We need a round robot vacuum cleaner for people in flats who have hard floors and short carpet and don't want to spend much. It should vacuum and damp-mop in the same pass, cover a room in rows instead of wandering about, then find its own charging dock. Plan on 50,000 a year. This is the cheap end of the market, so cost matters a great deal, but the top still has to look new after years of being wiped and scraped under furniture.

It has to get under a sofa with an 85 mm gap and between chair legs, so keep the body within 350 mm across. Anything soft may stick out, and I'd like it to sweep at least 10 mm beyond its own outline along skirting boards. Robot and dock together: 3.5 kg at most, without the adapter. It should hold at least 0.5 L of dust and 0.15 L of water, drive at 0.25 m/s or better, pull 1.5 kPa with the inlet blocked, and cross 10 mm door sills. It must notice when it hits something ahead or to the side, and must not drive forwards down the stairs.

Power is 14.4 V, because our service people already handle those packs. It should draw no more than 32 W in normal cleaning and run 80 minutes on a charge, then recharge overnight, in under 8 hours. The dock has to take the 19 V adapter we already buy, with its 5.5 x 2.1 mm plug. Owners will find hair round the main brush every week, so they must be able to get it out without tools. A spilt glass of water on top shouldn't kill it.

**Design reasoning**

## What the brief fixes

Height decides most of the layout. Under an 85 mm sofa I aim for 76 mm. For loads I take a 3.0 kg robot with 0.2 kg of water: 3.2 x 9.81 = 31 N. Carpet drag I take as a fifth of that, 6 N, shared by two wheels.

Energy is tight. Four cells in series give 14.4 V x 3.35 Ah = 48.2 Wh. Worn to 80 % they hold 38.6 Wh, and 80 minutes then allows 29 W on average. Cells of 2.6 Ah would allow 28 W when new, but only 22 W when worn.

## Fitting everything under 76 mm

| Choice | Taken | Alternative | Why it loses |
|---|---|---|---|
| Finding its way | gyroscope, wheel encoders, bumper | turret with a rangefinder | even 15 mm of turret makes 91 mm, over the 85 mm gap |
| Wheel motor | on the arm's pivot, ahead of the roller | in line with the axle | a 30.8 mm motor inboard of each wheel stands where the roller's gear case and bearing are, and shortens the roller |
| Dust and water | one drawer, tank under the dust room | two containers to swap | can't vacuum and mop in one pass |
| Wheel spring | long tension spring beside the wheel | the same pull with half the coils | goes slack before the arm is fully down |
| Top | 3 mm toughened glass | ABS plate | saves about 0.3 kg, but scratches |

The roller and both drive wheels share one crosswise line, 16 mm behind centre. The caster, battery and main board sit ahead, the fan lies flat in the middle, and the drawer fills the rear.

## Wheels that follow the floor

Each 65 mm wheel hangs on an arm 56.7 mm long that swings 23 degrees, so it drops 56.7 x sin 23 = 22 mm. The spring pulls about 16 N on a 26 mm horn: 16 x 26 / 56.7 = 7.3 N at the wheel. I estimate 10 N of robot on each wheel, so on a flat floor the arms rest on their upper stops and the ride height stays fixed. Fully dropped, the force falls to about 4 N.

Three stages of 13 to 50 teeth give 56.9 to 1. The worst tooth is on the small acetal gear that drives the output. At the 0.4 N m current limit it carries 0.4 / 0.015 = 27 N, or 27 / (3.6 x 0.6 x 0.33) = 38 MPa. Acetal yields at roughly 60 MPa. At the rated 0.12 N m the tooth carries 11 MPa; its fatigue life is to be tested.

## Torque needed and torque given

Drag figures are my assumptions, to be measured.

| Axis | Needs | Gets |
|---|---|---|
| Wheel | 3.1 N x 32.5 mm = 0.10 N m | 0.12 rated, 0.4 peak; 5,000 / 56.9 = 88 rpm |
| Side brush | 0.2 N x 81 mm = 0.016 N m | 0.03; 3,600 / 21.8 = 165 rpm |
| Roller | 1.5 N x 20 mm = 0.03 N m | 0.04, 0.15 peak; 7,200 / 5.95 = 1,210 rpm |
| Fan | 12 W at 18,000 rpm = 0.0064 N m | 0.0065, only 2 % over; a higher measured load calls for a larger motor |

Wheel axles run in two sintered bushes. The roller has a bush at its driven end and a 683 ball bearing at the other.

## Dirt, air and water

The roller reaches 1.5 mm below the floor line, so blades and bristles bend as they sweep. Dirt passes through a 72 x 13 mm mouth into the drawer. Air leaves through the filter in the lid and a flat duct to a 54 mm impeller. Tip speed is pi x 0.054 x 300 = 51 m/s, and with a pressure coefficient of 0.55, 0.55 x 1.2 x 51² gives about 1.7 kPa shut off.

Soft foam seals both drawer mouths. A small pump lifts water from the tank into a channel with four drip holes over the cloth.

## Bumps, stairs and the way home

The bumper covers the front half and floats on four studs in kite-shaped windows: 4 mm back, 2.3 mm to either side. The windows' 50 degree ramps turn a side knock into backward travel, so two switches 28 degrees either side of straight ahead cover both cases. Two leaf springs return it.

Three cliff sensors look down through the rim. The front one is 28 mm ahead of the caster's axle, which at 0.3 m/s leaves 28 / 300 = 0.09 s to stop.

The dock sends three coded infrared beams, and an opaque mask narrows the centre one. Its sprung contacts are 9 mm wide and meet 16 mm pads, so the robot may arrive 3.5 mm off line.

## Materials and processes at 50,000 a year

That volume pays for a mould for every housing. In return the housings get 0.6 degrees of draft, even walls, rounded inside corners, and 3 degrees where mould halves shut on each other.

| Pieces | Material | Process | What it asks of the shape |
|---|---|---|---|
| Chassis, shell, bumper, drawer, arms, ducts | ABS | injection moulding | slides for vent, window and drawer openings |
| Bumper window, dock shell and cap, button, light guide | PC | injection moulding | gates on hidden edges |
| Roller gear case, impeller | PBT-GF30 | injection moulding | impeller moulded round a brass hub |
| Idlers; output gears | acetal; PA6 | injection moulding | room beside the idlers for gate stubs |
| Motor pinions | brass C360 | turned and hobbed | plain bore, pressed on |
| Tyres; brush hubs | TPE; TPU | injection moulding | tyre keyed to the rim |
| Wheel axles | stainless 304 | headed, knurled, ground | wheel seat stepped below the journal |
| Caster stem | steel C10C | cold heading | rolled clip groove |
| Roller core | ABS | extruded, sawn | one constant section |
| Blades, flap; gaskets | EPDM; foam | die cutting | flat shapes |
| Bumper leaves; dock contacts | 301 spring steel; phosphor bronze | stamped and bent | constant thickness |

The roller case is glass-filled because I expect the motor's face to reach 100 °C on carpet.

Bought in: motors, pack, pump, pleated filter, glass, switches, sensors, speaker, bearings, spring-pin connectors, the dock's jack and screws.

## Leads

Leads plug in round the main board's edge. Plugs that carry different things differ in series or pole count, so none fits where it does harm. Wheel leads have slack at the pivots. The key board's lead has a loop, so it can be plugged in with the shell held above. A rocker switch and a 5 A fuse sit in the battery line.

## Building it and opening it again

1. Fit pads, sensors, speaker, switch and caster to the chassis.
2. Lay in the wheel arms, screw down their housings, and hook the springs from above.
3. Add brush chamber, side drives, fan and duct.
4. Fit leaves, switches and infrared boards. Lower the bumper and close it with its strip from below.
5. Fit the main board and cover, then the upper shell, with six screws from below.
6. Add battery, roller, guard and side brushes, then slide in the drawer.

For hair, the guard unclips by hand, and the roller shifts 5 mm sideways and drops out. The caster's roller pulls out with its pin. Side brushes need a screwdriver.

## Check against the brief

| Target | Verdict |
|---|---|
| 350 mm across | met: 321.5 at most, over the bumper's bead |
| 85 mm gap | met: 76 |
| 3.5 kg with dock | to be weighed: 3.20 kg estimated leaves 0.3 kg, and the changes for sills and any lift for the cloth must come out of that |
| 0.5 L dust | met: about 160 cm² x 4.9 cm, less filter and wells, is 0.6 L |
| 0.15 L water | met: about 170 cm² x 1.05 cm = 0.18 L |
| Sweep 10 mm outside | met: 94 + 81 - 160 = 15 mm |
| 0.25 m/s | met: 88 rpm x 204 mm = 0.30 m/s |
| 1.5 kPa | to be tested; 1.7 estimated at full fan speed |
| 14.4 V | met: 4 cells x 3.6 V |
| 32 W in normal cleaning | to be tested; the run time on a worn pack allows only 29 W |
| 80 minutes | to be tested; a new pack gives 48.2 / 32 = 1.5 h even at 32 W, and one worn to 80 % gives 38.6 / 29 = 1.33 h if the average stays at 29 W |
| Recharge under 8 h | 3.35 / 0.55 = 6.1 h plus the taper; to be tested |
| 19 V adapter, 5.5 x 2.1 plug | met for plug and voltage: the jack stands on the dock's board, in an opening of the shell, and a full pack needs 16.74 V. Charger and electronics take (9.2 + 2) / 19 = 0.6 A plus losses; the buyer must say whether the adapter gives that |
| 10 mm sills | not met as drawn: no clearance |
| Rows, docking, bumps, stairs | to be tested |
| Roller out without tools | met: the guard only clips on, and the 5.05 mm shift frees the 4.9 mm of drive square in the hub |
| Spilt water | button membrane and board cover; to be tested |
| Vacuum and mop in one pass | met on hard floors: dust room and tank share the drawer. Open on carpet: nothing lifts the wet cloth, so it needs a lift, unless the buyer agrees that owners peel it off first |
| Top stays like new | not met until a scrape test is passed; the glass stands wiping, but the ABS rim is 1.5 mm higher and takes the scrapes. It has to stay higher, so that the bumper feels low furniture before the glass strikes it; its top, on shell and bumper, must get a coarse grain to hide scrapes, which isn't in the model yet |
| Low cost | not costed; parts, moulds and assembly have to be priced before release |

Trade-offs I accept, unless a change is named:
- The chassis floor stands exactly 10 mm up, and guard and tank hang lower, so a full-height sill has no clearance. The caster's sloping fork lifts its roller only most of the way. Wheels and a larger caster must carry the body higher, with roller, guard and tank left low behind sloped edges. How high has to be worked out and tried on a sill, within the 9 mm to spare under the sofa; the dock's contacts must reach up, and the side brushes' bristles down, by as much.
- The 3.35 Ah cells cost more than 2.6 Ah ones, which at 28 W would last 80 minutes when new but only 64 when worn to 80 %. Above 29 W even the larger ones fall short once worn: at 32 W they last 38.6 / 32 = 1.2 h, or 72 minutes.
- With every motor at its rating the robot draws 2.6 A, or 37 W, which is 5 W too much for normal cleaning. The controller must slow the fan to keep the average, carpet included, at 29 W; the suction left has to be worked out.
- There is no cliff sensor at the rear, so the controller reverses only over ground already covered. Carried to its dock by hand, the robot backs out over ground it doesn't know, so the controller lets it back out only 0.3 m before it turns. That takes its tail 0.32 + 0.3 = 0.62 m from the dock, and the instructions keep stairs at least 1 m away.
- A hanging wheel has little grip.
- The glass is 0.51 kg of the total.

The model that follows doesn't carry the body higher yet. That holds up its release, and so do the scrape test, the pricing and the open question of the wet cloth on carpet.

design.py (build123d, millimetres) builds the pieces and their assembly, and ends with product, the parts list, where each made piece names the folder of its shop programs. Its other words: bodies: what moves as one, the first standing still; joins: how the copies of a body hold; joints: a tree, each at 0 in the pose drawn; stops: copies that meet at the end of a range; couples: gears, screws, belts and cables; followers: pushed along until they touch; rolls: how it runs on the floor; springs: their two ends; cables: drawn only; order: each copy with the way it comes from, and how far; show: about six seconds of the product at work; along: threaded on before the wire is fixed; bends: pressed aside as the other moves; limbs: a latch, tab or flap that bends as part of its piece; yearly: how many are made in a year; spec: the ratings, loads, sizes and flows of such a product; turn: leaves its place by turning; drives: what moves each axis. Part 1 of 5:

FILE: design.py
"""Round robot vacuum and mop on its charging dock. x to its right, y forward, z up."""

from functools import cache
from math import acos, atan, atan2, cos, degrees, dist, pi, radians, sin, tan

from build123d import *


# Mouldings and screws
DRAFT = 0.6
SLOPE = tan(radians(DRAFT))
SHUT_OFF = 3  # degrees at which the halves of a mould shut on each other
GATE_ROOM, GATE_TRACK = 0.6, 0.3  # how deep a face is relieved for the stub of its neighbour's gate: at rest, and running
ROOT_SINK = 0.02  # how far a root's fillet runs into its deck
WALL, THIN = 2.5, 1.8
CORNER_R, ROOT_R = 1, 0.6  # inside corners between walls, and at the roots of ribs
PILOT, CLEAR, BOSS = 2.3, 3.2, 6.0  # for 2.9 thread-forming screws
PILOT_S, CLEAR_S, BOSS_S, SUNK_D = 1.7, 2.5, 4.8, 4.4  # for 2.2 thread-forming screws
MOTOR_THREAD = 4  # how deep a screw may go into a motor's face
BOARD_T, SMALL_BOARD_T = 1.6, 1.2

# Upper shell, glass and button
RADIUS, HEIGHT = 160, 76
SKIRT_Z, SKIRT_Y = 18.5, -10
END_X, END_BEVEL = 159.5, 2 * degrees(atan(SLOPE / tan(radians(SHUT_OFF))))  # the parting line runs up the bevels at the ends of skirt and bumper
DECK_Z, DECK_TOP, DECK_R, LEDGE_R = 69, 71.5, 151.6, 152.4
RIDGE_R, RING_TOP = 155.5, 74.3
GLASS_D, GLASS_T = 297, 3
VENT_ANGLE, VENT_STEP, VENT_Z, VENT_PITCH, VENT_D = 202.5, 1.82, 31.2, 5.1, 3
VENT_COLUMNS, VENT_ROWS = 9, 6
BUTTON_Y, BUTTON_L, BUTTON_W, KEY_PITCH, KEY_ROCK = 87, 42, 17, 20, 1.7
BUTTON_WALL, MEMBRANE_T = 1.5, 0.3
LIGHT_Y = 55
KEY_BOARD_Z, KEY_SCREW_X, KEY_BODY_H, KEY_H = 63.2, 14, 2, 3.1
KEY_BOARD_TOP = KEY_BOARD_Z + SMALL_BOARD_T
TOWERS = [(s * x, y) for x, y in ((28, 139), (72, 47), (127, -76)) for s in (1, -1)]
TOWER_TOP = 52
DECK_RIBS = [(s * x0, s * x1, y) for x0, x1, y in ((42, 96, -40), (50, 96, -12), (50, 96, 24), (14, 96, 47), (68, 122, 72), (68, 104, 98)) for s in (1, -1)]

# Bumper
BUMPER_R, BUMPER_Z, BUMPER_Y, BUMPER_TRAVEL, FLANGE_Z = 159.7, 20.5, -1, 4, 73
WINDOW_Y, WINDOW_Z, WINDOW_TOP, WINDOW_FLARE = 12.5, 35, 63, 8
WINDOW_KEY_X, WINDOW_KEY_TOP = 7.5, 64
BEAD_Y, BEAD_Z, BEAD_W, BEAD_T, BAND_T = 25, 28.5, 8, 1.4, 0.5
RIB_ANGLES = [7.2, 45, 66.6, 113.4, 135, 172.8]
RIB_BOSS_R, RIB_BOSS_TOP = 150.6, 29
FOOT_ANGLES, FOOT_R, FOOT_TOP, RETURN_R = [52, 128], 148.5, 33, 153.2
STRIP_Z, STRIP_TOP, STRIP_R = 18.3, 20.8, 150
GUIDES = [(s * x, y) for x, y in ((78, 124), (149.8, 6)) for s in (1, -1)]
GUIDE_D, GUIDE_Z, BUMPER_SIDE, BUMPER_RAMP = 4.6, 17.8, 2.3, 50
BUMPER_RISE = BUMPER_SIDE * tan(radians(BUMPER_RAMP))
KITE = [(0, 0), (BUMPER_SIDE, BUMPER_RISE), (0, BUMPER_TRAVEL), (-BUMPER_SIDE, BUMPER_RISE)]  # where a guide stud can stand in its window
LEAF_ANGLE, LEAF_T, LEAF_BEND, LEAF_Z, LEAF_W, LEAF_TAB_Z, LEAF_TAB_W, LEAF_SCREW = 73, 0.25, 1.8, 24, 7.5, 34.5, 9, 8.5
LEAF_PATH = [(-LEAF_TAB_W / 2, 0), (7, 0), (36, 2.4), (39.5, 0.8)]
LEAF_TAB_PATH = [(0, LEAF_Z), (0, LEAF_TAB_Z + LEAF_T / 2), (-LEAF_SCREW - 4.5, LEAF_TAB_Z + LEAF_T / 2)]
BUMP_ANGLES, BUMP_R, BUMP_Z = [62, 118], 150.6, 39
SWITCH_W, SWITCH_L, SWITCH_H, SWITCH_HOLES, SWITCH_HOLE_Y, PLUNGER_OUT, PLUNGER_STROKE = 13, 9, 6, 8, -6.7, 6, 3.6

# Chassis
HULL_Y, HULL_R, DISH_R, DISH_TOP_R, DISH_CHAMFER = -4, 154.5, 135, 139.5, (5, 2.3)
FLOOR_Z, FLOOR_T, RIM_Z, RAIL_Z, STEP_Y = 10, 3, 21, 19, -47
FLOOR_TOP, RIM_TOP, RAIL_TOP = FLOOR_Z + FLOOR_T, RIM_Z + WALL, RAIL_Z + WALL
BAY_X, BAY_FRONT_X, BAY_CORNER_Y, RAIL_X, SHELF_X = 115.2, 58, -98, 105.5, 53
PACK_W, PACK_D, PACK_H, PACK_Y, PACK_ROOF, HATCH_SCREW_X = 70, 38, 38, 79.5, 50.6, 41  # four 18650 cells
PAD_X, PAD_Y, PAD_W, PAD_T, PAD_Z, PAD_SEAT, PAD_SCREW = 36, 111, 16, 0.4, FLOOR_Z, 18, 13.5
MAIN_Z, MAIN_X, MAIN_Y, COVER_Z = 55.5, 62, (60, 131), 66.6
MAIN_SCREWS = [(s * x, y) for x, y in ((57, 65), (46, 126)) for s in (1, -1)]
STATION_ANGLES, STATION_R, STATION_Z, STATION_SCREW_X = [33, 90, 147], 147, 44, 12
CLIFF_W, CLIFF_D = 15, 5
POWER_SWITCH, ROCKER_Z, SPEAKER, SPEAKER_D, SPEAKER_H = (-54, 30), 15.5, (42, 35), 23, 6
PACK_PLUG, PACK_PLUG_ROOF, PACK_PLUG_W, PACK_PLUG_L, PLUG_NICHE = (-13, 52), 28, 6, 9, (40, 18)
CASTER_Y, CASTER_WELL_D, CASTER_ROOF, CASTER_BOSS_TOP = 120, 35, 24, 34
CASTER_D, CASTER_W, CASTER_TRAIL, FORK_D, FORK_Z, FORK_ROOF, STEM_D = 16, 12, 5, 32, 3.5, 18.2, 4

# Gears as (module, teeth, profile shift)
BACKLASH, PIN_D, PIN_BORE, PIN_SEAT = 0.07, 2, 2.15, 1.97
PINION, WHEEL_GEAR = (0.6, 13, 0.3), (0.6, 50, -0.3)
SIDE_PINION, SIDE_GEAR = (0.5, 12, 0.35), (0.5, 56, -0.35)
ROLLER_GEAR, ROLLER_PINION, ROLLER_OUTPUT = (0.6, 48, -0.3), (0.8, 18, 0), (0.8, 29, 0)
FACE, TIER, FIRST_TIER = 3.6, 3.9, 2.2
PIN_L, SHORT_PIN_L, PIN_FLOOR = 16, 12, 0.7  # the pins stand between blind seats in case and cover
PINION_L, SIDE_PINION_L, PINION_LEAD, SHAFT_D, ROLLER_SHAFT_D, SHAFT_PRESS = 4.2, 3.2, 0.15, 2, 2.3, 0.02
IDLER_GATE, ROLLER_IDLER_GATE = 3.1, 6  # radii on which the idlers' gates run

# Wheel modules
WHEEL_D, WHEEL_W, RIM_D, TRACK, AXLE_Y, TREADS = 65, 16, 57, 225, -16, 24
RIM_LUGS, RIM_LUG_W, RIM_LUG_H, TYRE_STRETCH = 12, 2.4, 1.2, 0.01
AXLE_Z = WHEEL_D / 2
STAGE = PINION[0] * (PINION[1] + WHEEL_GEAR[1]) / 2
PIVOT_Y = AXLE_Y + 3 * STAGE
ARM_X, ARM_DEPTH, ARM_NOSE_R, ARM_R, ARM_DROP, TRUNNION_D = 122, 14, 14, 17.9, 23, 8
ARM_SCREWS = [(-11, 0), (2.5 * STAGE, 18.6), (2.5 * STAGE, -18.6)]
HORN_L, HORN_R, PEG_D, PEG_END, SPRING_X, ANCHOR_Y, ANCHOR_Z, ANCHOR_TOP = 26, 4, 4.6, 12.8, 131, -45, 54.5, 62.5
# The spring is close wound. Both lengths are those of its coils; beyond them a hook reaches round the peg at each end
WHEEL_SPRING = dict(wire=1, outer=7, active_coils=61, initial_tension=3, free_length=62, fitted_length=round(PIVOT_Y - ANCHOR_Y - PEG_D, 1))  # 16 N, which is 7 N at the wheel
AXLE_D, AXLE_END, AXLE_TOP, AXLE_COLLAR, AXLE_BUSH_L, WHEEL_BORE, AXLE_STEP = 5, -15, 17.8, (2, 10), 3, 4.5, -2.5
WELL = [(102.5, -50.5), (140.5, -50.5), (140.5, 47), (139.5, 57), (121.7, 57), (121.7, 22), (102.5, 22)]
WELL_WALL, WELL_R, HOUSING_ROOF = 2.5, 1.6, 66.5
HOUSING_SCREWS = [(96.8, -16), (146.4, -24), (115.5, 61)]
HORN_T, STRIKER = 4.5, (2.1, 29.1, 3)  # the horn's tip meets the drop switch and then the stop
DROP_X, DROP_Y, DROP_OFFSET, DROP_LEAD_X = 120.7, 21.4, 4.5, 110
M370_D, M370_L, M370_HOLES, M370_TABS = 24.4, 30.8, 17, 18.4  # 370 motor
ENCODER_Z, MAGNET_Z, MAGNET_PLAY = -31.4, -34.4, 0.04  # the magnet is bonded to its shaft

# Side brushes
BRUSH_X, BRUSH_Y, BRUSH_R, BRUSH_ANGLE, TUFT_W = 94, 87, 81, 94, 16
BRUSH_Z, BRUSH_HUB_D, BRUSH_ARM_R, TUFT_ROOT_R, TUFT_D, POST_AF, POST_Z, POST_GATE = 6.5, 22, 30, 20, 3, 5.5, (5.2, 9.8), 1.9
SIDE_STAGE = SIDE_PINION[0] * (SIDE_PINION[1] + SIDE_GEAR[1]) / 2
SIDE_IDLER, SIDE_TURN = (-SIDE_STAGE, 0), 75
SIDE_MOTOR = (-SIDE_STAGE + SIDE_STAGE * cos(radians(SIDE_TURN)), SIDE_STAGE * sin(radians(SIDE_TURN)))
SIDE_SCREWS = [(-8.5, -16.5), (-32, 13)]
SIDE_Z, SIDE_TIER, SIDE_FACE, SIDE_TOP, SPINDLE_D, SIDE_BUSH_Z = 23.6, 25.8, 3, 32.5, 8, 12
M500_D, M500_L, M500_HOLES = 32, 19.5, 16  # 500 motor

# Roller
ROLLER_Y, ROLLER_Z, ROLLER_R, ROLLER_HALF, CORE_D, CORE_BORE, GROOVE_R, BLADE_T = -16, 18.5, 20, 69, 18, 8, 6, 2  # blades and bristles reach 1.5 below the floor
TUNNEL_R, TUNNEL_HALF, WING_Z, CAP_X, CAP_AF, CAP_L, CAP_ROOM = 20.5, 76, 16.5, -77, 12, 7, -90
MOUTH_X, MOUTH_Y, MOUTH_Z = 36, -51, (25, 38)
CHAMBER_SCREWS = [(s * 64.5, ROLLER_Y + t * 25.5) for s in (1, -1) for t in (1, -1)]
ROLLER_CASE_X, ROLLER_CASE_DEPTH, ROLLER_LINE, ROLLER_WING_Y, ROLLER_AF, ROLLER_BUSH_L = 78.6, 10.5, 45, (26.3, -25.5), 4.2, 4
ROLLER_BOSS_D, SQUARE_L, SQUARE_POINT, ROLLER_SHIFT = 12.6, 5.3, 1, 5.05
ROLLER_IDLER = ROLLER_PINION[0] * (ROLLER_PINION[1] + ROLLER_OUTPUT[1]) / 2
ROLLER_MOTOR = ROLLER_IDLER + PINION[0] * (PINION[1] + ROLLER_GEAR[1]) / 2
ROLLER_CASE_SCREWS = [(ROLLER_MOTOR + 11.2, 0), (6, 17.6), (27, -16.6)]
M385_D, M385_L, M385_HOLES = 27.7, 38, 16  # 385 motor
GUARD_Z, CLIP_X, CLIP_Y, CLIP_W, CLIP_Z = 4.6, 26, 25.5, 10, 19

# Fan
FAN_X, FAN_Y, IMPELLER_D, BLADES, EYE_D = -22, 20, 54, 9, 30
VOLUTE_Z, VOLUTE_TOP, FAN_SEAT, EXHAUST_Z, DUCT_WALL, DUCT_TOP, DUCT_X, DUCT_Y, DUCT_R = 42.6, 55.6, 40, 32, 2, 68.6, 34, -51.8, 20
SPIRAL = [(215, 28.6), (270, 30), (315, 31.3), (0, 32.6), (45, 34), (90, 35.5), (135, 37.5), (180, 40)]
FAN_SCREWS = [(14, 42), (-53, 52), (-84, 11)]
FAN_MOTOR_D, FAN_MOTOR_L, FAN_MOTOR_HOLES = 28, 14, 19
FAN_EAR_Z, FAN_HUB_D, FAN_HUB_L = VOLUTE_TOP - 1.6, 4.5, 7

# Bin and tank
BIN_R, BIN_X, BIN_Y, BIN_FRONT_X, BIN_CORNER_Y = 159.8, 114.7, -53, 63, -99
TANK_Z, BIN_PART, TANK_ROOF, BIN_FLOOR, SEAM_Z, LID_STEP, BIN_TOP, BIN_WALL = 2.2, 12.7, 15, 17, 49.5, 54, 68, 2
NOTCH_X, NOTCH_Y, LIP_Y = 50, -128, -47.5
LATCH_X, LATCH_Z, LATCH_TOP, LATCH_TRAVEL, LATCH_Y, CATCH_Y, CATCH_X, NICHE_X, BIN_STEP = 17, 42, 61, 4.5, -152.3, -156.1, 8, 21.5, 0.5
LATCH_SEAT, RAMP_Y, CATCH_TOP, RAMP_ANGLE, NICHE_Y, LATCH_WAY_X, LATCH_WAY_Y = 26, -150.6, 70.3, 25, -139.2, 19.7, -141.5
TONGUE, TONGUE_TOP, LID_SKIRT, LID_Z, LID_WALL, LID_GASKET_T, LID_GASKET_W, LID_SQUEEZE = 1.1, 50.9, 0.9, 49.8, 2.4, 2, 3, 0.55
HINGE_Y, HINGE_R, HINGE_X, LUG_W, NOSE_L, NOSE_R, LID_OPEN = -50, 2.5, 26, 6, 4.4, 1.5, 114.5
THUMB_X, THUMB_Y, THUMB_Z, TAB_X, TAB_Z, TAB_T, TAB_BITE, TAB_BEND = 11, -121, 61, 6, 47, 1.3, 0.7, 4.5  # the lid's catch
COVER_CLIP_X, COVER_CLIP_W, COVER_CLIP_T, COVER_CLIP_Z, COVER_BARB, COVER_SEAT, FILTER_FLANGE = 49.5, 8, 1, 57.5, 0.55, 66.5, 65.5
GROOVE_FLARE, GROOVE_MOUTH_Y, RAIL_TIP_Y, LEAD_IN = 2.5, -90.5, -117, 10
WELD_RIDGE, HOOK_TAPE, HOOK_TAPES = 0.3, (50, 20, 0.8), [(s * x, y) for x, y in ((100, -76), (60, -114)) for s in (1, -1)]
LATCH_SPRING = dict(wire=0.6, outer=7, active_coils=8, free_length=22, fitted_length=LATCH_Z - LATCH_SEAT)
FILTER_X, FILTER_Y, FILTER_W, FILTER_D, SCREEN_Z, FOAM_Z, FILTER_Z, OUTLET_Z = -8, -89, 89, 51, 43, 45, 48, 58
PUMP_X, PUMP_Y, PUMP_H, PUMP_PORTS, PORT_D, PLUG_AT, PLUG_D, CONTACT_X, CONTACT_Z = 52, -64, 25, 8, 3, (-118, -70), 12, 50, 45.2
PUMP_NICHE_X, PUMP_NICHE_Y, PUMP_ROOF = 44, -74, SEAM_Z - THIN
DRIP_Y, DRIPS = -59.5, [(-85, 1.6), (-28, 1.2), (28, 1.2), (85, 1.6)]
BIN_TRAVEL, UNDOCK = 150, 300

# Dock
DOCK_X, DOCK_Y, DOCK_BACK, DOCK_TOE, DOCK_LEAN = 86, 163, 218, 76, 4
DOCK_Z, DOCK_SEAM, DOCK_CAP_Z, DOCK_TOP, DOCK_LIGHT_Y = 1, 32.5, 71, 76, 200
DOCK_YAW, DOCK_SHIFT = 3.6, -2.5
DOCK_SCREWS, JACK_Y = [(-52, 192), (52, 192)], 195
DOCK_FEET = [(s * x, y) for x, y in ((70, 202), (64, 139)) for s in (1, -1)]
MASK_Y, MASK_W, MASK_D, MASK_TOP, MASK_WALL, SLIT_W = DOCK_Y + 10.4, 14, 8, 44, 1.2, 1.4  # mask of the centre beam
CONTACT_Y, CONTACT_SEAT, CONTACT_T, CONTACT_W, CONTACT_BEND, HUMP_ROOF = 142, 3.6, 0.35, 9, 3, 4.8
CONTACT_ROOT, CONTACT_NOSE, CONTACT_FREE, SHROUD_Z = 4, 10.7, 6.4, 8.3  # free, the crest stands 3 higher and the nose slopes at 25 degrees; docked, it presses with 1.4 N
CONTACT_PATH = [(5, 0), (-CONTACT_ROOT, 0), (PAD_Y - CONTACT_Y, PAD_Z + 0.1 - CONTACT_SEAT), (PAD_Y - CONTACT_Y - CONTACT_NOSE, 0)]


# ---------------------------------------------------------------- sketches and features


def polar(r, angle, centre=(0, 0)):
    return (centre[0] + r * cos(radians(angle)), centre[1] + r * sin(radians(angle)))


def both(points):
    """The points, and their twins on the other side of the centre line."""
    return [(s * x, y) for s in (1, -1) for x, y in points]


def disc(d, *places):
    with BuildSketch() as sketch:
        with Locations(*(places or [(0, 0)])):
            Circle(d / 2)
    return sketch.sketch


def rect(x0, x1, y0, y1, r=0):
    with BuildSketch() as sketch:
        with Locations(((x0 + x1) / 2, (y0 + y1) / 2)):
            RectangleRounded(abs(x1 - x0), abs(y1 - y0), r) if r else Rectangle(abs(x1 - x0), abs(y1 - y0))
    return sketch.sketch


def centred(w, h, r=0, at=(0, 0)):
    return rect(at[0] - w / 2, at[0] + w / 2, at[1] - h / 2, at[1] + h / 2, r)


def outline(points):
    """A polygon; a third number rounds that corner."""
    if sum(a[0] * b[1] - a[1] * b[0] for a, b in zip(points, [*points[1:], points[0]])) < 0:
        points = points[::-1]
    with BuildSketch() as sketch:
        Polygon(*[p[:2] for p in points], align=None)
        for p in points:
            if len(p) > 2:
                fillet(sketch.vertices().sort_by_distance((*p[:2], 0))[0], p[2])
    return sketch.sketch


def belt(*circles):
    """The outline of a belt laid anticlockwise round circles (x, y, r)."""
    pairs = list(zip(circles, [*circles[1:], circles[0]]))
    ways = [degrees(atan2(b[1] - a[1], b[0] - a[0]) - acos((a[2] - b[2]) / dist(a[:2], b[:2]))) for a, b in pairs]
    with BuildSketch() as sketch:
        with BuildLine():
            for (a, b), before, way in zip(pairs, [ways[-1], *ways], ways):
                CenterArc(a[:2], a[2], before, (way - before) % 360)
                Line(polar(a[2], way, a), polar(b[2], way, b))
        make_face()
    return sketch.sketch


def stadium(length, width, y=0):
    return belt((0, y - (length - width) / 2, width / 2), (0, y + (length - width) / 2, width / 2))


def grown(shape, by):
    with BuildSketch() as sketch:
        add(shape)
        offset(amount=by, kind=Kind.INTERSECTION)
    return sketch.sketch


def rounded(shape, r):
    with BuildSketch() as sketch:
        add(shape)
        fillet(sketch.vertices(), r)
    return sketch.sketch


def strip(path, thickness, radius):
    """The section of a bent strip round its middle line."""
    with BuildSketch() as sketch:
        with BuildLine():
            FilletPolyline(*path, radius=radius + thickness / 2)
        trace(line_width=thickness)
    return sketch.sketch


def prism(sketch, start, end, lean=DRAFT, plane=Plane.XY):
    """A sketch, or a list of them, extruded from start to end along the plane's normal, narrowing by its draft."""
    base, solids = plane.offset(start), []
    for face in [f for s in (sketch if isinstance(sketch, list) else [sketch]) for f in s.faces()]:
        with BuildPart() as tool:
            extrude(base * face, amount=end - start, dir=plane.z_dir)
            if lean:
                draft([f for f in tool.faces() if abs(f.normal_at().dot(plane.z_dir)) < 0.5], base, lean if end > start else -lean)
        solids += tool.solids()
    return Part(solids)


def lathed(profile, centre=(0, 0), start=0, arc=360):
    """A profile of (r, z) revolved about an upright axis."""
    with BuildPart() as tool:
        revolve(Plane((*centre, 0), x_dir=(*polar(1, start), 0), z_dir=(*polar(1, start - 90), 0)) * outline(profile), Axis((*centre, 0), (0, 0, 1)), arc)
    return tool.part


def pad(sketch, start, end, lean=DRAFT, plane=Plane.XY):
    add(prism(sketch, start, end, lean, plane).solids())


def pocket(sketch, start, end, lean=DRAFT, plane=Plane.XY):
    add(prism(sketch, start, end, lean, plane).solids(), mode=Mode.SUBTRACT)


def trim(sketch, start, end, lean=DRAFT, plane=Plane.XY):
    add(prism(sketch, start, end, lean, plane), mode=Mode.INTERSECT)


def spin(profile, centre=(0, 0), start=0, arc=360, mode=Mode.ADD):
    add(lathed(profile, centre, start, arc), mode=mode)


def bores(d, places, mouth, bottom, lead=0.0, lean=0.0):
    """Cored holes from mouth to bottom, with a lead-in chamfer; deep ones have draft."""
    way = 1 if bottom > mouth else -1
    rim = [(d / 2 + lead, mouth), (d / 2, mouth + way * lead)] if lead else [(d / 2, mouth)]
    add([lathed([(0, mouth), *rim, (d / 2 - abs(bottom - mouth) * tan(radians(lean)), bottom), (0, bottom)], p) for p in places], mode=Mode.SUBTRACT)


def posts(d, places, root, tip):
    """Drafted bosses, d across at the tip."""
    pad(disc(d, *places), tip, root, -DRAFT)


def corners(shape, inside=True):
    """The edges at which two faces meet in a sharp inside corner, or else in an outside one."""
    normals, found = {}, ShapeList()
    for face in shape.faces():
        for edge in face.edges():
            normal = face.normal_at(edge @ 0.5)
            if edge in normals and normal.get_angle(normals[edge]) > 5 and (normal.cross(normals[edge]).dot(edge % 0.5) < 0) == inside:
                found.append(edge)
            normals[edge] = normal
    return found


def at_level(edges, z):
    return edges.filter_by(lambda edge: all(abs((edge @ k).Z - z) < 1e-3 for k in (0, 0.5, 1)))


def upright(edges):
    return edges.filter_by(lambda edge: abs((edge % 0.5).Z) > 0.9)


def basin(sketch, mouth, floor, r=CORNER_R, lean=DRAFT):
    """The room of a pocket that is rounded at its floor and in its upright corners."""
    with BuildPart() as tool:
        pad(sketch, mouth, floor, lean)
        if edges := upright(corners(tool.part, False) + corners(tool.part)):
            fillet(edges, 1.1 * r)
        fillet(at_level(tool.edges(), floor), r)
    return tool.part


def hollow(sketch, mouth, floor, r=CORNER_R, lean=DRAFT):
    add(basin(sketch, mouth, floor, r, lean).solids(), mode=Mode.SUBTRACT)


def rooted(shape, *decks, r=CORNER_R):
    """Walls, ribs or posts, with a fillet round the root wherever they stand on a deck (level, plan)."""
    bodies = []
    for body in shape.solids():
        size, feet = body.bounding_box(), []
        sole = rect(size.min.X - 2 * r, size.max.X + 2 * r, size.min.Y - 2 * r, size.max.Y + 2 * r)
        for z, plan in decks:
            if size.max.Z > z + r and (ground := sole & plan):
                with BuildPart() as foot:
                    add(body)
                    pad(sole, z - ROOT_SINK, z - 0.5, 0)
                    fillet(at_level(corners(foot.part), z - ROOT_SINK), r)
                    trim(ground, z - 0.4, z + 1.5 * r, 0)
                feet += foot.solids()
        bodies += (body + feet).solids()
    return bodies


def gear_outline(module, teeth, shift):
    """Involute teeth of 20 degrees, the first on +x."""
    angle, pitch = radians(20), module * teeth / 2
    base, tip, root = pitch * cos(angle), pitch + module * (1 + shift), pitch - module * (1.25 - shift)
    thickness = module * (pi / 2 + 2 * shift * tan(angle)) - BACKLASH
    half = lambda r: degrees(thickness / 2 / pitch + tan(angle) - angle - tan(acos(base / r)) + acos(base / r))
    foot, step = max(base, root), 360 / teeth
    flank = [foot, 0.6 * foot + 0.4 * tip, tip]
    with BuildLine() as tooth:
        ThreePointArc(*[polar(r, -half(r)) for r in flank])
        ThreePointArc(*[polar(tip, s * half(tip)) for s in (-1, 0, 1)])
        ThreePointArc(*[polar(r, half(r)) for r in flank])
        ThreePointArc(*[polar(root, a) for a in (half(foot), step / 2, step - half(foot))])
        if foot > root:
            for s in (1, -1):
                Line(polar(root, s * half(foot)), polar(foot, s * half(foot)))
    with BuildSketch() as sketch:
        make_face([edge.rotate(Axis.Z, k * step) for k in range(teeth) for edge in tooth.edges()])
    return sketch.sketch


def meshed(phase, driver, driven, way):
    """The turn at which a gear meshes with its driver, seen from which it lies at the angle way."""
    return way + 180 + 180 / driven[1] - (phase - way) * driver[1] / driven[1]


ACROSS = Plane.YZ  # sketches in (y, z), extruded along x
ALONG = Plane.XZ  # sketches in (x, z), extruded along -y


# ---------------------------------------------------------------- upper shell, glass, button


def shell_r(z):
    return RADIUS - (z - SKIRT_Z) * SLOPE


def bumper_r(z):
    return BUMPER_R - (z - BUMPER_Z) * SLOPE


def bumper_way(angle, inner, half):
    """What a rib, boss or foot of the bumper sweeps; it reaches in to the radius inner."""
    c, s = polar(1, angle)
    inward, across = [x * c + y * s for x, y in KITE], [x * s - y * c for x, y in KITE]
    return Rot(Z=angle) * rect(inner - max(inward), RADIUS + 5, min(across) - half, max(across) + half, half)


def wall_ends(y, low, high, way):
    """What lies beyond both ends of a side wall, which face along way: flat up to high, and bevelled at the outer edge."""
    top, far, rise = y + way * (high - low) * SLOPE, y + way * 15, way * 6 * tan(radians(END_BEVEL))
    flat_ends = outline([(y, low), (top, high), (top - way * 0.15, HEIGHT + 1), (far, HEIGHT + 1), (far, low)])
    bevels = [outline([(s * (END_X - 6), y + rise), (s * (END_X + 6), y - rise), (s * (END_X + 6), y + rise)]) for s in (1, -1)]
    return [*prism(flat_ends, -RADIUS - 1, RADIUS + 1, 0, ACROSS).solids(), *prism(bevels, low, HEIGHT + 1, -DRAFT).solids()]


LINTEL_Z = BIN_TOP + 0.3
VENT_PLANE = Plane((0, 0, 0), x_dir=(*polar(1, VENT_ANGLE + 90), 0), z_dir=(*polar(1, VENT_ANGLE), 0))
RIB_BOSSES = [polar(RIB_BOSS_R, a) for a in RIB_ANGLES]
KEY_SCREWS = both([(KEY_SCREW_X, BUTTON_Y)])


def make_upper_shell():
    ring_r = GLASS_D / 2 + 1
    groove_top = HEIGHT - 2.2
    with BuildPart() as shell:
        # Side walls and rear rim, with the opening for the bin
        spin([(ring_r, DECK_Z), (ring_r, RING_TOP), (ring_r + 1.5, RING_TOP), (RIDGE_R, HEIGHT), (shell_r(HEIGHT), HEIGHT, 1), (RADIUS, SKIRT_Z), (RADIUS - WALL, SKIRT_Z), (shell_r(DECK_Z) - WALL, DECK_Z)], start=180, arc=180)
        spin([(DECK_R, DECK_Z), (DECK_R, groove_top - 1.4), (RIDGE_R, groove_top), (shell_r(groove_top) - WALL, groove_top), (shell_r(DECK_Z) - WALL, DECK_Z)], start=184.5, arc=171, mode=Mode.SUBTRACT)
        add(wall_ends(SKIRT_Y, SKIRT_Z, DECK_Z, 1), mode=Mode.SUBTRACT)
        pocket(rect(-BIN_X, BIN_X, -RADIUS - 5, BAY_CORNER_Y), LINTEL_Z, SKIRT_Z - 1, -DRAFT)
        pad(rect(-CATCH_X - 2, CATCH_X + 2, CATCH_Y - 2, CATCH_Y - 0.25), LINTEL_Z, groove_top + 0.5, -DRAFT)  # strike for the latch
        # Deck, the ring round the glass, and the ledge that the bumper rides over
        spin([(0, DECK_Z), (0, DECK_TOP), (ring_r, DECK_TOP), (ring_r, RING_TOP), (ring_r + 1.5, RING_TOP), (ring_r + 1.5, DECK_Z)])
        pad((disc(2 * LEDGE_R) - disc(2 * ring_r)) & rect(-RADIUS, RADIUS, SKIRT_Y - 1, RADIUS), DECK_Z, DECK_TOP, 0)
        pocket([bumper_way(angle, RETURN_R - 0.5, 2) - disc(2 * ring_r + 3) for angle in (0, 180, *RIB_ANGLES, *FOOT_ANGLES)], DECK_Z, DECK_TOP, 0)
        # Exhaust vent, with a column of dimples at each side
        across = [RADIUS * sin(radians(VENT_STEP * (k - (VENT_COLUMNS + 1) / 2))) for k in range(VENT_COLUMNS + 2)]
        levels = [VENT_Z + k * VENT_PITCH for k in range(VENT_ROWS)]
        pocket(disc(VENT_D, *[(u, z) for u in across[1:-1] for z in levels]), RADIUS + 1, RADIUS - 6, 0, VENT_PLANE)
        pocket(disc(VENT_D - 0.8, *[(u, z) for u in (across[0], across[-1]) for z in levels]), RADIUS, RADIUS - 3.2, 0, VENT_PLANE)
        # Button bezel, light guide's hole, and bosses
        pad(stadium(BUTTON_L + 3.6, BUTTON_W + 3, BUTTON_Y), DECK_TOP, DECK_TOP + GLASS_T)
        pocket(stadium(BUTTON_L + 1.1, BUTTON_W + 0.5, BUTTON_Y), DECK_Z, HEIGHT, -DRAFT)
        pocket(stadium(BUTTON_L + 5, BUTTON_W + 2.4, BUTTON_Y), DECK_Z, DECK_Z + 0.8, 0)  # where the membrane bends
        bores(4, [(0, LIGHT_Y)], DECK_Z, DECK_TOP)
        posts(BOSS_S, KEY_SCREWS, DECK_Z, KEY_BOARD_TOP)
        bores(PILOT_S, KEY_SCREWS, KEY_BOARD_TOP, DECK_TOP - 1, 0.3)
        pad([rect(x0, x1, y - 0.7, y + 0.7) for x0, x1, y in DECK_RIBS], DECK_Z, DECK_Z - 6)
        posts(BOSS, TOWERS, DECK_Z, TOWER_TOP)
        bores(PILOT, TOWERS, TOWER_TOP, DECK_Z, 0.4, DRAFT)
    return shell.part


def make_top_glass():
    with BuildPart() as glass:
        spin([(0, 0), (GLASS_D / 2, 0), (GLASS_D / 2, GLASS_T - 0.5), (GLASS_D / 2 - 0.5, GLASS_T), (0, GLASS_T)])
        pocket(stadium(BUTTON_L + 4.4, BUTTON_W + 4.4, BUTTON_Y), 0, GLASS_T, 0)
    return glass.part


def button_hollow():
    return stadium(BUTTON_L - 2 * BUTTON_WALL, BUTTON_W - 2 * BUTTON_WALL)


def make_button():
    """One cap for both keys. It rocks on a cross rib that stands on the key board."""
    top = DECK_TOP + GLASS_T + 0.2
    with BuildPart() as cap:
        pad(stadium(BUTTON_L, BUTTON_W), DECK_Z, top)
        fillet(cap.edges().group_by(Axis.Z)[-1], 0.6)
        hollow(button_hollow(), DECK_Z, top - 1.6, BUTTON_WALL / 2)
        pad(centred(BUTTON_W - 6, 1.2), KEY_BOARD_TOP + 0.05, top - 1, -DRAFT)
        posts(2.6, [(0, s * KEY_PITCH / 2) for s in (1, -1)], top - 1, KEY_BOARD_TOP + KEY_H)
    return cap.part


def button_seal_plan():
    return stadium(BUTTON_L + 9, BUTTON_W + 6) - button_hollow()


def make_button_seal():
    """A membrane that is bonded under the cap's rim and under the deck, and keeps spilt water from the boards."""
    return flat(button_seal_plan(), MEMBRANE_T)


def make_light_guide():
    """Carries the radio's lamp up to the glass."""
    with BuildPart() as guide:
        spin([(0, -3), (1.8, -3), (1.8, -1.2), (3.5, -1.2), (3.5, 0), (1.96, 0), (1.96, 2.3), (0, 2.3)])
    return guide.part


# ---------------------------------------------------------------- bumper


def window_tool(inset=0.0, inner=0.15):
    """The window's opening. Its edges flare outward, so that it draws straight ahead."""
    flare, reach = tan(radians(WINDOW_FLARE)), 90
    low, high = WINDOW_Z + inset, WINDOW_TOP - inset
    with BuildPart() as tool:
        spin([(bumper_r(low) - WALL - inner, low + (WALL + inner) * flare), (bumper_r(low) + reach, low - reach * flare), (bumper_r(high) + reach, high + reach * flare), (bumper_r(high) - WALL - inner, high - (WALL + inner) * flare)], arc=180)
        trim(outline([(WINDOW_Y + inset, low + 0.8, 1.5), (RADIUS + reach, low - reach), (RADIUS + reach, high + reach), (WINDOW_Y + inset, high - 0.8, 1.5)]), -RADIUS - reach, RADIUS + reach, 0, ACROSS)
        pad(rect(-WINDOW_KEY_X + inset, WINDOW_KEY_X - inset, high - 2, WINDOW_KEY_TOP - (GATE_ROOM if inset else 0)), WALL + inner + 0.2 - bumper_r(high), -bumper_r(high) - reach / 2, 0, ALONG)  # key, which centres the window and takes its gate
    return tool.part


def boss_fingers():
    """The room above the bumper's screw bosses and feet."""
    feet = [Rot(Z=angle) * rect(FOOT_R - 1, RETURN_R, -2.4, 2.4) for angle in (0, 180, *FOOT_ANGLES)]
    return [prism(disc(BOSS_S, *RIB_BOSSES), RIB_BOSS_TOP, HEIGHT + 30, -SHUT_OFF), prism(feet, FOOT_TOP, HEIGHT + 30, -SHUT_OFF)]


def make_bumper():
    inner = lambda z: bumper_r(z) - WALL
    band_top = WINDOW_Z - 1
    with BuildPart() as bumper:
        spin([(BUMPER_R, BUMPER_Z), (bumper_r(HEIGHT), HEIGHT, 1), (RIDGE_R + 0.4, HEIGHT, 0.6), (RIDGE_R - 0.1, FLANGE_Z), (inner(FLANGE_Z), FLANGE_Z), (inner(BUMPER_Z), BUMPER_Z)], start=-2, arc=184)
        # The band under the window stands a little proud
        add(lathed([(BUMPER_R - 1, BUMPER_Z), (BUMPER_R + BAND_T, BUMPER_Z), (bumper_r(band_top) + BAND_T, band_top - 0.5), (BUMPER_R - 1, band_top + 0.5)], arc=180) & prism(rect(-200, 200, WINDOW_Y, 200), BUMPER_Z, WINDOW_Z))
        # Returns at both ends; they and two ribs end in feet, which carry a load from above to the chassis's rim
        for s in (1, -1):
            pad(rect(s * (FOOT_R - 0.5), s * (BUMPER_R - 1.6), BUMPER_Y - 3, BUMPER_Y + 2.8), FLANGE_Z, RIM_TOP + 0.2)
        for angle in FOOT_ANGLES:
            pad(Rot(Z=angle) * rect(FOOT_R - 0.5, BUMPER_R - 1.5, -1.4, 1.4), FLANGE_Z, RIM_TOP + 0.2)
        add(wall_ends(BUMPER_Y, BUMPER_Z, FLANGE_Z, -1), mode=Mode.SUBTRACT)
        # Ribs behind the window, each with a boss for the lower strip
        for angle in RIB_ANGLES:
            pad(Rot(Z=angle) * rect(RIB_BOSS_R + 1, BUMPER_R - 1.5, -1.1, 1.1), FLANGE_Z, STRIP_TOP)
        add(boss_fingers(), mode=Mode.SUBTRACT)
        pad(disc(BOSS_S, *RIB_BOSSES), RIB_BOSS_TOP, STRIP_TOP)
        bores(PILOT_S, RIB_BOSSES, STRIP_TOP, RIB_BOSS_TOP - 1.4, 0.3)
        add(window_tool(), mode=Mode.SUBTRACT)
    return bumper.part


def make_bumper_window():
    """Passes infrared."""
    low, high = WINDOW_Z - 2, WINDOW_TOP + 2
    with BuildPart() as pane:
        spin([(bumper_r(low) - WALL - 0.13, low), (bumper_r(low), low), (bumper_r(high), high), (bumper_r(high) - WALL - 0.13, high)], arc=180)
        add(window_tool(0.05, 1), mode=Mode.INTERSECT)
    return pane.part


def make_bumper_bead():
    low, high = BEAD_Z - BEAD_W / 2, BEAD_Z + BEAD_W / 2
    seat = lambda z: bumper_r(z) + BAND_T
    with BuildPart() as bead:
        spin([(seat(low), low), (seat(low) + BEAD_T, low + 0.8, 1), (seat(high) + BEAD_T, high - 0.8, 1), (seat(high), high)], arc=180)
        trim(belt((BEAD_Y + BEAD_W / 2, BEAD_Z, BEAD_W / 2 + 0.1), (2 * RADIUS, BEAD_Z, BEAD_W)), -2 * RADIUS, 2 * RADIUS, 0, ACROSS)
    return bead.part


def make_bumper_strip():
    """Closes the bumper below. Its windows let it give back and to either side, and their ramps centre it on the chassis's studs."""
    outer = disc(2 * (BUMPER_R - WALL - 0.2)) & rect(-RADIUS, RADIUS, BUMPER_Y + 1.5, RADIUS)
    windows = lambda r: [belt(*[(x + u, y + v, r) for u, v in KITE]) for x, y in GUIDES]
    with BuildPart() as ring:
        pad(outer - disc(2 * STRIP_R), STRIP_Z, STRIP_TOP, 0)
        pad(disc(9, *RIB_BOSSES), STRIP_Z, STRIP_TOP, 0)
        pad([belt((*a, 4.5), (*b, 4.5)) for a, b in (RIB_BOSSES[1:3], RIB_BOSSES[3:5])], STRIP_Z, STRIP_TOP, 0)  # webs from the front windows to their screws
        pad([frame & outer for frame in windows(GUIDE_D)], STRIP_Z, STRIP_TOP, 0)
        pocket(windows(GUIDE_D / 2 + 0.03), STRIP_Z, STRIP_TOP, 0)
        pocket([station * rect(-12, 12, -5, 6.4, 2) for station in STATIONS[::2]], STRIP_Z, STRIP_TOP, 0)  # clears the cliff sensors
        bores(CLEAR_S, RIB_BOSSES, STRIP_Z, STRIP_TOP)
    return ring.part


def make_bumper_leaf_right():
    """Return spring: a blade along the chassis's wall, and a tab that is screwed down behind it."""
    with BuildPart() as leaf:
        pad(strip(LEAF_PATH, LEAF_T, LEAF_BEND), LEAF_Z, LEAF_Z + LEAF_W, 0)
        pad(strip(LEAF_TAB_PATH, LEAF_T, LEAF_BEND), -LEAF_TAB_W / 2, LEAF_TAB_W / 2, 0, ACROSS)
        bores(CLEAR_S, [(0, -LEAF_SCREW)], LEAF_TAB_Z, LEAF_TAB_Z + 1)
        mirror(about=Plane.YZ, mode=Mode.REPLACE)
    return leaf.part


def other_hand(shape, about=Plane.YZ):
    with BuildPart() as twin:
        add(shape)
        mirror(about=about, mode=Mode.REPLACE)
    return twin.part


def make_bumper_leaf_left():
    return other_hand(make_bumper_leaf_right())


# ---------------------------------------------------------------- bin and tank


@cache
def bin_plan(inset=0.0):
    half = [(BIN_FRONT_X, BIN_Y), (BIN_X, BIN_CORNER_Y), (BIN_X, -2 * RADIUS)]
    plan = outline([*half, *[(-x, y) for x, y in half[::-1]]])
    return (grown(plan, -inset) if inset else plan) & disc(2 * (BIN_R - inset))


@cache
def tank_plan(inset=0.0, notch=True):
    plan = disc(2 * (BIN_R - inset)) & rect(-2 * RADIUS, 2 * RADIUS, -2 * RADIUS, BIN_Y - inset)
    return plan - rect(-NOTCH_X - inset, NOTCH_X + inset, -2 * RADIUS, NOTCH_Y + inset, 4 + inset) if notch else plan


def bin_inset(z):
    return (z - BIN_PART) * SLOPE


def latch_niche(more=0.0):
    return rect(-NICHE_X - more, NICHE_X + more, -2 * RADIUS, NICHE_Y + more)


def pump_niche(more=0.0):
    return rect(PUMP_NICHE_X - more, RADIUS, PUMP_NICHE_Y - more, 0)


@cache
def rim_plan(inset=0.0):
    """The dust room's rim, which passes inside the latch's niche and the pump's."""
    return bin_plan(bin_inset(SEAM_Z) + inset) - latch_niche(inset + 0.2) - pump_niche(inset)


def groove_section(more=0.0):
    """The roof flares toward the mouth, and finds the rail from 2.5 below."""
    roof, front = RAIL_TOP + 0.3 + more, BIN_Y - 20
    return outline([(-RADIUS - 5, BIN_FLOOR + 0.4), (front, BIN_FLOOR + 0.4), (front, roof + GROOVE_FLARE), (GROOVE_MOUTH_Y, roof + GROOVE_FLARE), (GROOVE_MOUTH_Y - LEAD_IN, roof), (-RADIUS - 5, roof)])


def rail_grooves():
    with BuildPart() as grooves:
        for s in (1, -1):
            pad(groove_section(), s * (BIN_X + 0.5), s * (RAIL_X - 0.4), plane=ACROSS)
        fillet(grooves.edges().filter_by_position(Axis.X, -RAIL_X, RAIL_X).group_by(Axis.Z)[0], CORNER_R)
    return grooves.solids().sort_by(Axis.X, reverse=True)


def channel_wall(outer, inner):
    """A band on the wall of the drip channel, between two distances from its wet side."""
    x, y = DRIPS[-1][0] + 7.4, PUMP_Y + 0.1
    return rect(outer - x, x - outer, y + outer, BIN_Y - 1) - rect(inner - x, x - inner, y + inner, 0)


def hinge_eye(eye, low, high):
    """An eye of the lid's hinge, on a web whose edges run from the front wall's height to the pin's."""
    return eye + outline([(BIN_Y - 1, low[0]), (HINGE_Y, low[1]), (HINGE_Y, high[1]), (BIN_Y - 1, high[0])])


def hinge_bores(d, x):
    return [prism(disc(d, (HINGE_Y, SEAM_Z)), s * x, s * 2 * RADIUS, 0, ACROSS) for s in (1, -1)]


def make_bin_body():
    ports = [(PUMP_X, PUMP_Y + s * PUMP_PORTS / 2) for s in (1, -1)]
    foot = TANK_Z + BIN_WALL + WELD_RIDGE
    inner = bin_plan(bin_inset(SEAM_Z) + BIN_WALL)
    lug = hinge_eye(disc(2 * HINGE_R, (HINGE_Y, SEAM_Z)), (SEAM_Z - 6, SEAM_Z - HINGE_R), (SEAM_Z, SEAM_Z))
    with BuildPart() as body:
        pad(tank_plan(0, False), BIN_PART, BIN_FLOOR)
        pad(tank_plan(0, False), BIN_PART, foot)
        pad(bin_plan(), BIN_PART, SEAM_Z)
        fillet(at_level(corners(body.part), BIN_FLOOR), CORNER_R)
        pad(rect(-152, 152, BIN_Y - 2, LIP_Y, 3), BIN_PART, BIN_PART + 1.5, 0)  # lip, which lies on the chassis's shelf
        fillet(corners(body.part).sort_by(SortBy.LENGTH)[-2:], 0.8)
        hollow(rect(-NOTCH_X, NOTCH_X, -2 * RADIUS, NOTCH_Y, 4), TANK_Z, TANK_ROOF)
        add(prism(latch_niche(), SEAM_Z + 1, TANK_ROOF) - prism(bin_plan(BIN_STEP), BIN_PART, BIN_TOP), mode=Mode.SUBTRACT)  # the latch's panel lies back between two seams
        # Water tank with its baffles and the drip channel along its front
        baffles = [belt((s * x0, y, 0.6), (s * x1, y, 0.6)) for x0, x1, y in ((70.6, 140, -87), (22.6, 79.4, -110)) for s in (1, -1)]
        for room in (tank_plan(BIN_WALL) - channel_wall(0, THIN) - baffles).faces():
            hollow(room, foot, TANK_ROOF, 0.8)
        # The niches of latch and pump, and the seat of the pump's cover
        for niche in (latch_niche(), pump_niche()):
            hollow(niche & inner, SEAM_Z, BIN_FLOOR)
        pocket(pump_niche(TONGUE), PUMP_ROOF, SEAM_Z, 0)
        # Dust room, with a tongue all round for the lid's gasket, stepped in over the rails' grooves
        pad(rim_plan(TONGUE), SEAM_Z, TONGUE_TOP, 0)
        hollow(rim_plan(BIN_WALL), TONGUE_TOP, BIN_FLOOR)
        over_grooves = groove_section(BIN_WALL) + rect(-RADIUS, BIN_Y - 20, BIN_FLOOR, BIN_FLOOR + 1)
        add(prism(over_grooves, -BIN_X, BIN_X, 0, ACROSS) & prism(bin_plan(1) - centred(2 * (RAIL_X - 2.5), 4 * RADIUS), BIN_FLOOR, SEAM_Z))
        add(rail_grooves(), mode=Mode.SUBTRACT)
        # Lugs of the hinge
        for s in (1, -1):
            add(prism(lug, 0, s * BIN_X, 0, ACROSS) & prism(rect(s * HINGE_X, s * (HINGE_X + LUG_W), BIN_FLOOR, BIN_TOP), -BIN_Y + 1, -LIP_Y - 2, plane=ALONG))
        add(hinge_bores(PIN_SEAT, HINGE_X - 1), mode=Mode.SUBTRACT)
        # Dirt inlet, contact notch, latch opening and spring seat
        pocket(rect(-MOUTH_X, MOUTH_X, *MOUTH_Z, 3), -BIN_Y - 1, -BIN_Y + 4, 0, ALONG)
        pocket(centred(8.2, 10, at=(CONTACT_X, BIN_Y)), CONTACT_Z - 2.5, SEAM_Z, -DRAFT)
        pocket(rect(-LATCH_X - 0.3, LATCH_X + 0.3, -RADIUS - 2, LATCH_Y), LATCH_Z - LATCH_TRAVEL, SEAM_Z + 2, -DRAFT)
        spin([(0, BIN_FLOOR - 1), (3.7, BIN_FLOOR - 1), (3.6, LATCH_SEAT), (2.6, LATCH_SEAT), (2.2, LATCH_SEAT + 3), (0, LATCH_SEAT + 3)], (0, LATCH_Y))
        pocket(disc(3, (0, LATCH_Y)), TANK_ROOF, LATCH_SEAT + 1)
        # Pump ports, one with a pick-up pipe, and the filler
        posts(PORT_D + 2.4, ports[1:], TANK_ROOF, foot + 0.7)
        bores(PORT_D + 0.15, ports, BIN_FLOOR, foot + 0.2)
        bores(PORT_D + 1.6, ports, BIN_FLOOR, BIN_FLOOR - 1.3, 0.2)  # for 3 x 1 O-rings
        bores(PLUG_D, [PLUG_AT], BIN_FLOOR, TANK_ROOF, 0.4)
    return body.part


def make_tank_floor():
    """Lies under the tank's wall. Its ridges are drawn before the ultrasonic weld melts them and closes the gap"""
    top = TANK_Z + BIN_WALL
    with BuildPart() as floor:
        pad(tank_plan(0.1), TANK_Z, top, 0)
        # Energy directors under the wall and the drip channel's wall, and a lip that locates it
        for band in (tank_plan(0.75) - tank_plan(1.35), channel_wall(0.6, 1.2)):
            pad(band, top, top + WELD_RIDGE, 35)
        pad(tank_plan(BIN_WALL + 0.4) - tank_plan(BIN_WALL + 1.8) - rect(-RADIUS, RADIUS, -90, -84) - rect(-95, 95, -72, 0), top, top + 1.5, 8)
        pocket([centred(HOOK_TAPE[0] + 0.6, HOOK_TAPE[1] + 0.6, at=p) for p in HOOK_TAPES], TANK_Z, TANK_Z + HOOK_TAPE[2], 0)
        for x, d in DRIPS:
            bores(d, [(x, DRIP_Y)], TANK_Z, top)
    return floor.part


def make_pump_cover():
    """Shuts the pump's niche, and holds the pump in its ports and the contacts in their notch."""
    inner = bin_inset(SEAM_Z) + BIN_WALL
    with BuildPart() as cover:
        pad(pump_niche(TONGUE - 0.1) & bin_plan(bin_inset(SEAM_Z)), PUMP_ROOF, SEAM_Z, 0)
        pad(rounded(pump_niche(-0.15) & bin_plan(inner + 0.1), 1.1 * CORNER_R) - (pump_niche(-1.35) & bin_plan(inner + 1.3)) - centred(16, 12, at=(CONTACT_X - 1, BIN_Y)), PUMP_ROOF, PUMP_ROOF - 1.5, 0)  # locating lip
        pad(centred(8, 1.2, at=(PUMP_X, PUMP_Y - 3.5)), BIN_FLOOR + PUMP_H + 0.1, PUMP_ROOF, -DRAFT)
    return cover.part


def filter_plan(more=0.0):
    return centred(FILTER_W + 2 * more, FILTER_D + 2 * more, 3 + more, (FILTER_X, FILTER_Y))


def cover_plan(less=0.0):
    return filter_plan(1.9 - less) + rect(-DUCT_X - 1.2 + less, DUCT_X + 1.2 - less, FILTER_Y, BIN_Y - 1.1 if less else 0)


def housing_plan(more=0.0, front=BIN_Y - 1):
    """The filter's well, and the trough that leads its air to the fan."""
    return filter_plan(3 + more) + rect(-DUCT_X - 2.4 - more, DUCT_X + 2.4 + more, FILTER_Y, front)


def at_clips(u0, u1, width):
    """A rectangle at each clip of the filter's cover, between two distances outward from it."""
    return [rect(FILTER_X + s * (COVER_CLIP_X + u0), FILTER_X + s * (COVER_CLIP_X + u1), FILTER_Y - width / 2, FILTER_Y + width / 2) for s in (1, -1)]


def thumb_well(more=0.0):
    return rect(-THUMB_X - more, THUMB_X + more, NICHE_Y + (2 if more else -1), THUMB_Y + more)


def pull_tab(more=0.0):
    return rect(2 - THUMB_X - more, THUMB_X - 2 + more, THUMB_Y - 5, FILTER_Y, 3)


def knuckle_plan(side):
    return rect(side * (HINGE_X - LUG_W - 0.2), side * (HINGE_X - 0.2), BIN_Y - 2, 0)

LID_SEAT = TONGUE_TOP + LID_GASKET_T - LID_SQUEEZE


def lid_room():
    """Under the lid's roof. Its front wall, which the trough passes, leans more than the others."""
    plan = rim_plan(BIN_STEP + LID_WALL)
    return basin(plan, LID_SEAT, BIN_TOP - BIN_WALL) & prism(rect(-RADIUS, RADIUS, -2 * RADIUS, plan.bounding_box().max.Y), LID_SEAT, BIN_TOP, SHUT_OFF)


def make_bin_lid():
    """Swings up about its front edge with the filters in it, and leaves the whole dust room open."""
    roof = BIN_TOP - BIN_WALL
    nose = belt((HINGE_Y, SEAM_Z, HINGE_R), (HINGE_Y + NOSE_L, SEAM_Z, NOSE_R))  # meets the body's front and ends the swing
    knuckle = hinge_eye(nose, (LID_Z, LID_Z), (LID_STEP, SEAM_Z + HINGE_R - 0.2))
    with BuildPart() as lid:
        pad(rim_plan(BIN_STEP), LID_Z, BIN_TOP)
        fillet(corners(lid.part), CORNER_R)
        pad(rim_plan(), LID_Z, LID_STEP)
        add(lid_room(), mode=Mode.SUBTRACT)
        pocket(rim_plan(LID_SKIRT), LID_Z, LID_SEAT, 0)
        # A well for the thumb, on whose floor the catch bears, and one for each clip of the filter's cover
        pad(thumb_well(BIN_WALL), roof + 1, THUMB_Z - BIN_WALL)
        hollow(thumb_well(), BIN_TOP, THUMB_Z)
        pad(at_clips(-1.8, 6.6, COVER_CLIP_W + 4.4), roof + 1, COVER_CLIP_Z - 2)
        # Opening with a ledge for the filter housing
        pad((housing_plan(3.2, 0) + at_clips(-2, 9.2, COVER_CLIP_W + 11.4)) & rim_plan(BIN_STEP + 1), roof, FILTER_FLANGE - 1.5, 0)
        pocket(at_clips(-0.4, 5, COVER_CLIP_W + 1), COVER_CLIP_Z - 0.4, BIN_TOP, -DRAFT)
        pocket(housing_plan(0.05, 0), OUTLET_Z - THIN, BIN_TOP, -DRAFT)
        pocket(housing_plan(1.7, 0) + at_clips(-2, 7.7, COVER_CLIP_W + 8.4), FILTER_FLANGE, BIN_TOP, 0)
        pocket(pull_tab(0.3), COVER_SEAT, BIN_TOP, 0)
        # Knuckles of the hinge
        for s in (1, -1):
            add(prism(knuckle, 0, s * BIN_X, 0, ACROSS) & prism(knuckle_plan(s), SEAM_Z - HINGE_R, BIN_TOP))
        add(hinge_bores(PIN_BORE, HINGE_X - LUG_W - 1), mode=Mode.SUBTRACT)
    return lid.part


def lid_gasket_plan():
    return rim_plan(LID_SKIRT + 0.1) - rim_plan(LID_SKIRT + 0.15 + LID_GASKET_W)


def make_lid_gasket():
    return flat(lid_gasket_plan(), LID_GASKET_T)


def tab_window():
    return prism(rect(-TAB_X - 3.6, TAB_X + 3.6, LATCH_WAY_Y - 0.7, NICHE_Y + 3), TAB_Z, BIN_TOP, -SHUT_OFF)


def latch_opening():
    return prism(rect(-LATCH_X - 0.3, LATCH_X + 0.3, -RADIUS - 20, LATCH_Y), LATCH_TOP, SEAM_Z, -DRAFT)


def make_latch_cap():
    """Guides and stops the latch. A tab in its front wall holds the lid shut."""
    roof, foot, inset = BIN_TOP - BIN_WALL, LATCH_Z - LATCH_TRAVEL, bin_inset(SEAM_Z)
    front = lambda z: NICHE_Y - 0.05 + (z - SEAM_Z) * SLOPE
    ledge, barb = THUMB_Z + 0.05, NICHE_Y + 0.2 + BIN_STEP + (THUMB_Z - LID_Z) * SLOPE + TAB_BITE
    tab = [(front(TAB_Z), TAB_Z), (front(ledge), ledge), (barb, ledge), (barb, ledge + 0.6), (front(ledge + 4), ledge + 4), (front(ledge + 4) - 0.1, BIN_TOP - 0.5), (front(BIN_TOP) - TAB_T, BIN_TOP - 0.5), (front(TAB_Z) - TAB_T, TAB_Z)]
    flare = (SEAM_Z - foot) * SLOPE
    way = grown(rect(-LATCH_WAY_X, LATCH_WAY_X, -2 * RADIUS, LATCH_WAY_Y), flare)
    with BuildPart() as cap:
        pad(latch_niche(-0.05) & bin_plan(inset + BIN_STEP), SEAM_Z, BIN_TOP)
        pad(rounded(latch_niche(-0.05) & bin_plan(inset + BIN_WALL + 0.1), 1.1 * CORNER_R), SEAM_Z, foot)
        hollow(way & bin_plan(inset + BIN_STEP + THIN - flare), foot, roof, THIN / 2)
        pocket(way & rect(-RADIUS, RADIUS, -2 * RADIUS, LATCH_Y), foot, SEAM_Z)
        # The latch's opening, and the slot for its catch
        add(latch_opening(), mode=Mode.SUBTRACT)
        pocket(rect(-CATCH_X - 0.3, CATCH_X + 0.3, CATCH_Y - 0.2, RAMP_Y + 0.25), roof, BIN_TOP, 0)
        # The tab, whose barb the closing lid passes at 22 degrees
        add(tab_window(), mode=Mode.SUBTRACT)
        add(prism(outline(tab), -NICHE_X, NICHE_X, 0, ACROSS) & prism(rect(-TAB_X, TAB_X, -RADIUS, 0), TAB_Z, BIN_TOP, SHUT_OFF))
    return cap.part


def make_latch():
    """A finger cup that is pressed down; its catch has a ramp in front."""
    face, back = BIN_R - 1.2, -LATCH_WAY_Y + 0.4
    cup = rect(-LATCH_X, LATCH_X, LATCH_Z, LATCH_TOP, 1)
    crest, rise = CATCH_Y + 0.7, tan(radians(RAMP_ANGLE))
    with BuildPart() as latch:
        pad(cup, -LATCH_Y, face, plane=ALONG)
        pad(cup, -LATCH_Y, back, plane=ALONG)
        pad(rect(-LATCH_WAY_X + 0.5, LATCH_WAY_X - 0.5, LATCH_Z + 2, LATCH_TOP - 2), -LATCH_Y, -LATCH_Y + 3, 0, ALONG)
        for end in (CATCH_Y, RAMP_Y):
            pad(rect(-CATCH_X, CATCH_X, LATCH_TOP - 1, CATCH_TOP), -LATCH_Y, -end, plane=ALONG)
        pocket(outline([(crest - 1, CATCH_TOP + rise), (RAMP_Y + 0.1, CATCH_TOP + rise), (RAMP_Y + 0.1, CATCH_TOP - (RAMP_Y + 0.1 - crest) * rise)]), -LATCH_X, LATCH_X, 0, ACROSS)
        pocket(rect(-LATCH_X + THIN, LATCH_X - THIN, LATCH_Z + THIN, LATCH_TOP - 1.4, 1.2), face, back + THIN, 1, ALONG)
        fillet(corners(latch.part).filter_by(lambda edge: abs((edge @ 0.5).Y + back + THIN) < 1e-3), 0.8)
        spin([(0, LATCH_Z + 1), (2, LATCH_Z + 1), (2, LATCH_Z - 2), (1.4, LATCH_Z - 3), (0, LATCH_Z - 3)], (0, LATCH_Y))
    return latch.part


# ---------------------------------------------------------------- dock


@cache
def dock_plan(z, inset=0.0):
    less = z * tan(radians(DOCK_LEAN)) + inset
    half = [(DOCK_X - less, DOCK_Y + less, 30 - less), (DOCK_X - less, DOCK_BACK - less, 12 - less)]
    return outline([*half, *[(-x, y, r) for x, y, r in half[::-1]]])


DOCK_FLOOR = DOCK_Z + WALL
DOCK_BOARD_Z, DOCK_GATE_Y = DOCK_SEAM + 2, DOCK_BACK - DOCK_SEAM * tan(radians(DOCK_LEAN)) + 0.1
DOCK_CONTACTS, DOCK_WIRE_HOLES = both([(PAD_X, CONTACT_Y)]), both([(PAD_X, DOCK_Y + 11)])


def dock_ramp(inset):
    """The slope between plate and tower."""
    toe, crest, top = DOCK_Y - 12 + 2 * inset, DOCK_Y + 6, 10.5 - 1.1 * inset
    with BuildPart() as ramp:
        pad(outline([(toe, DOCK_Z), (toe, DOCK_FLOOR - inset + 0.1), (crest, top), (crest + 4 - inset, top), (crest + 4.5 - inset, DOCK_Z)]), -DOCK_X - 1, DOCK_X + 1, 0, ACROSS)
        trim(rect(-DOCK_X + inset + 0.3, DOCK_X - inset - 0.3, DOCK_TOE, DOCK_BACK), DOCK_Z, DOCK_SEAM, DOCK_LEAN)
        pocket(dock_plan(DOCK_Z, 1 - inset / 2), DOCK_Z, DOCK_SEAM, -DRAFT if inset else DOCK_LEAN)
    return ramp.part
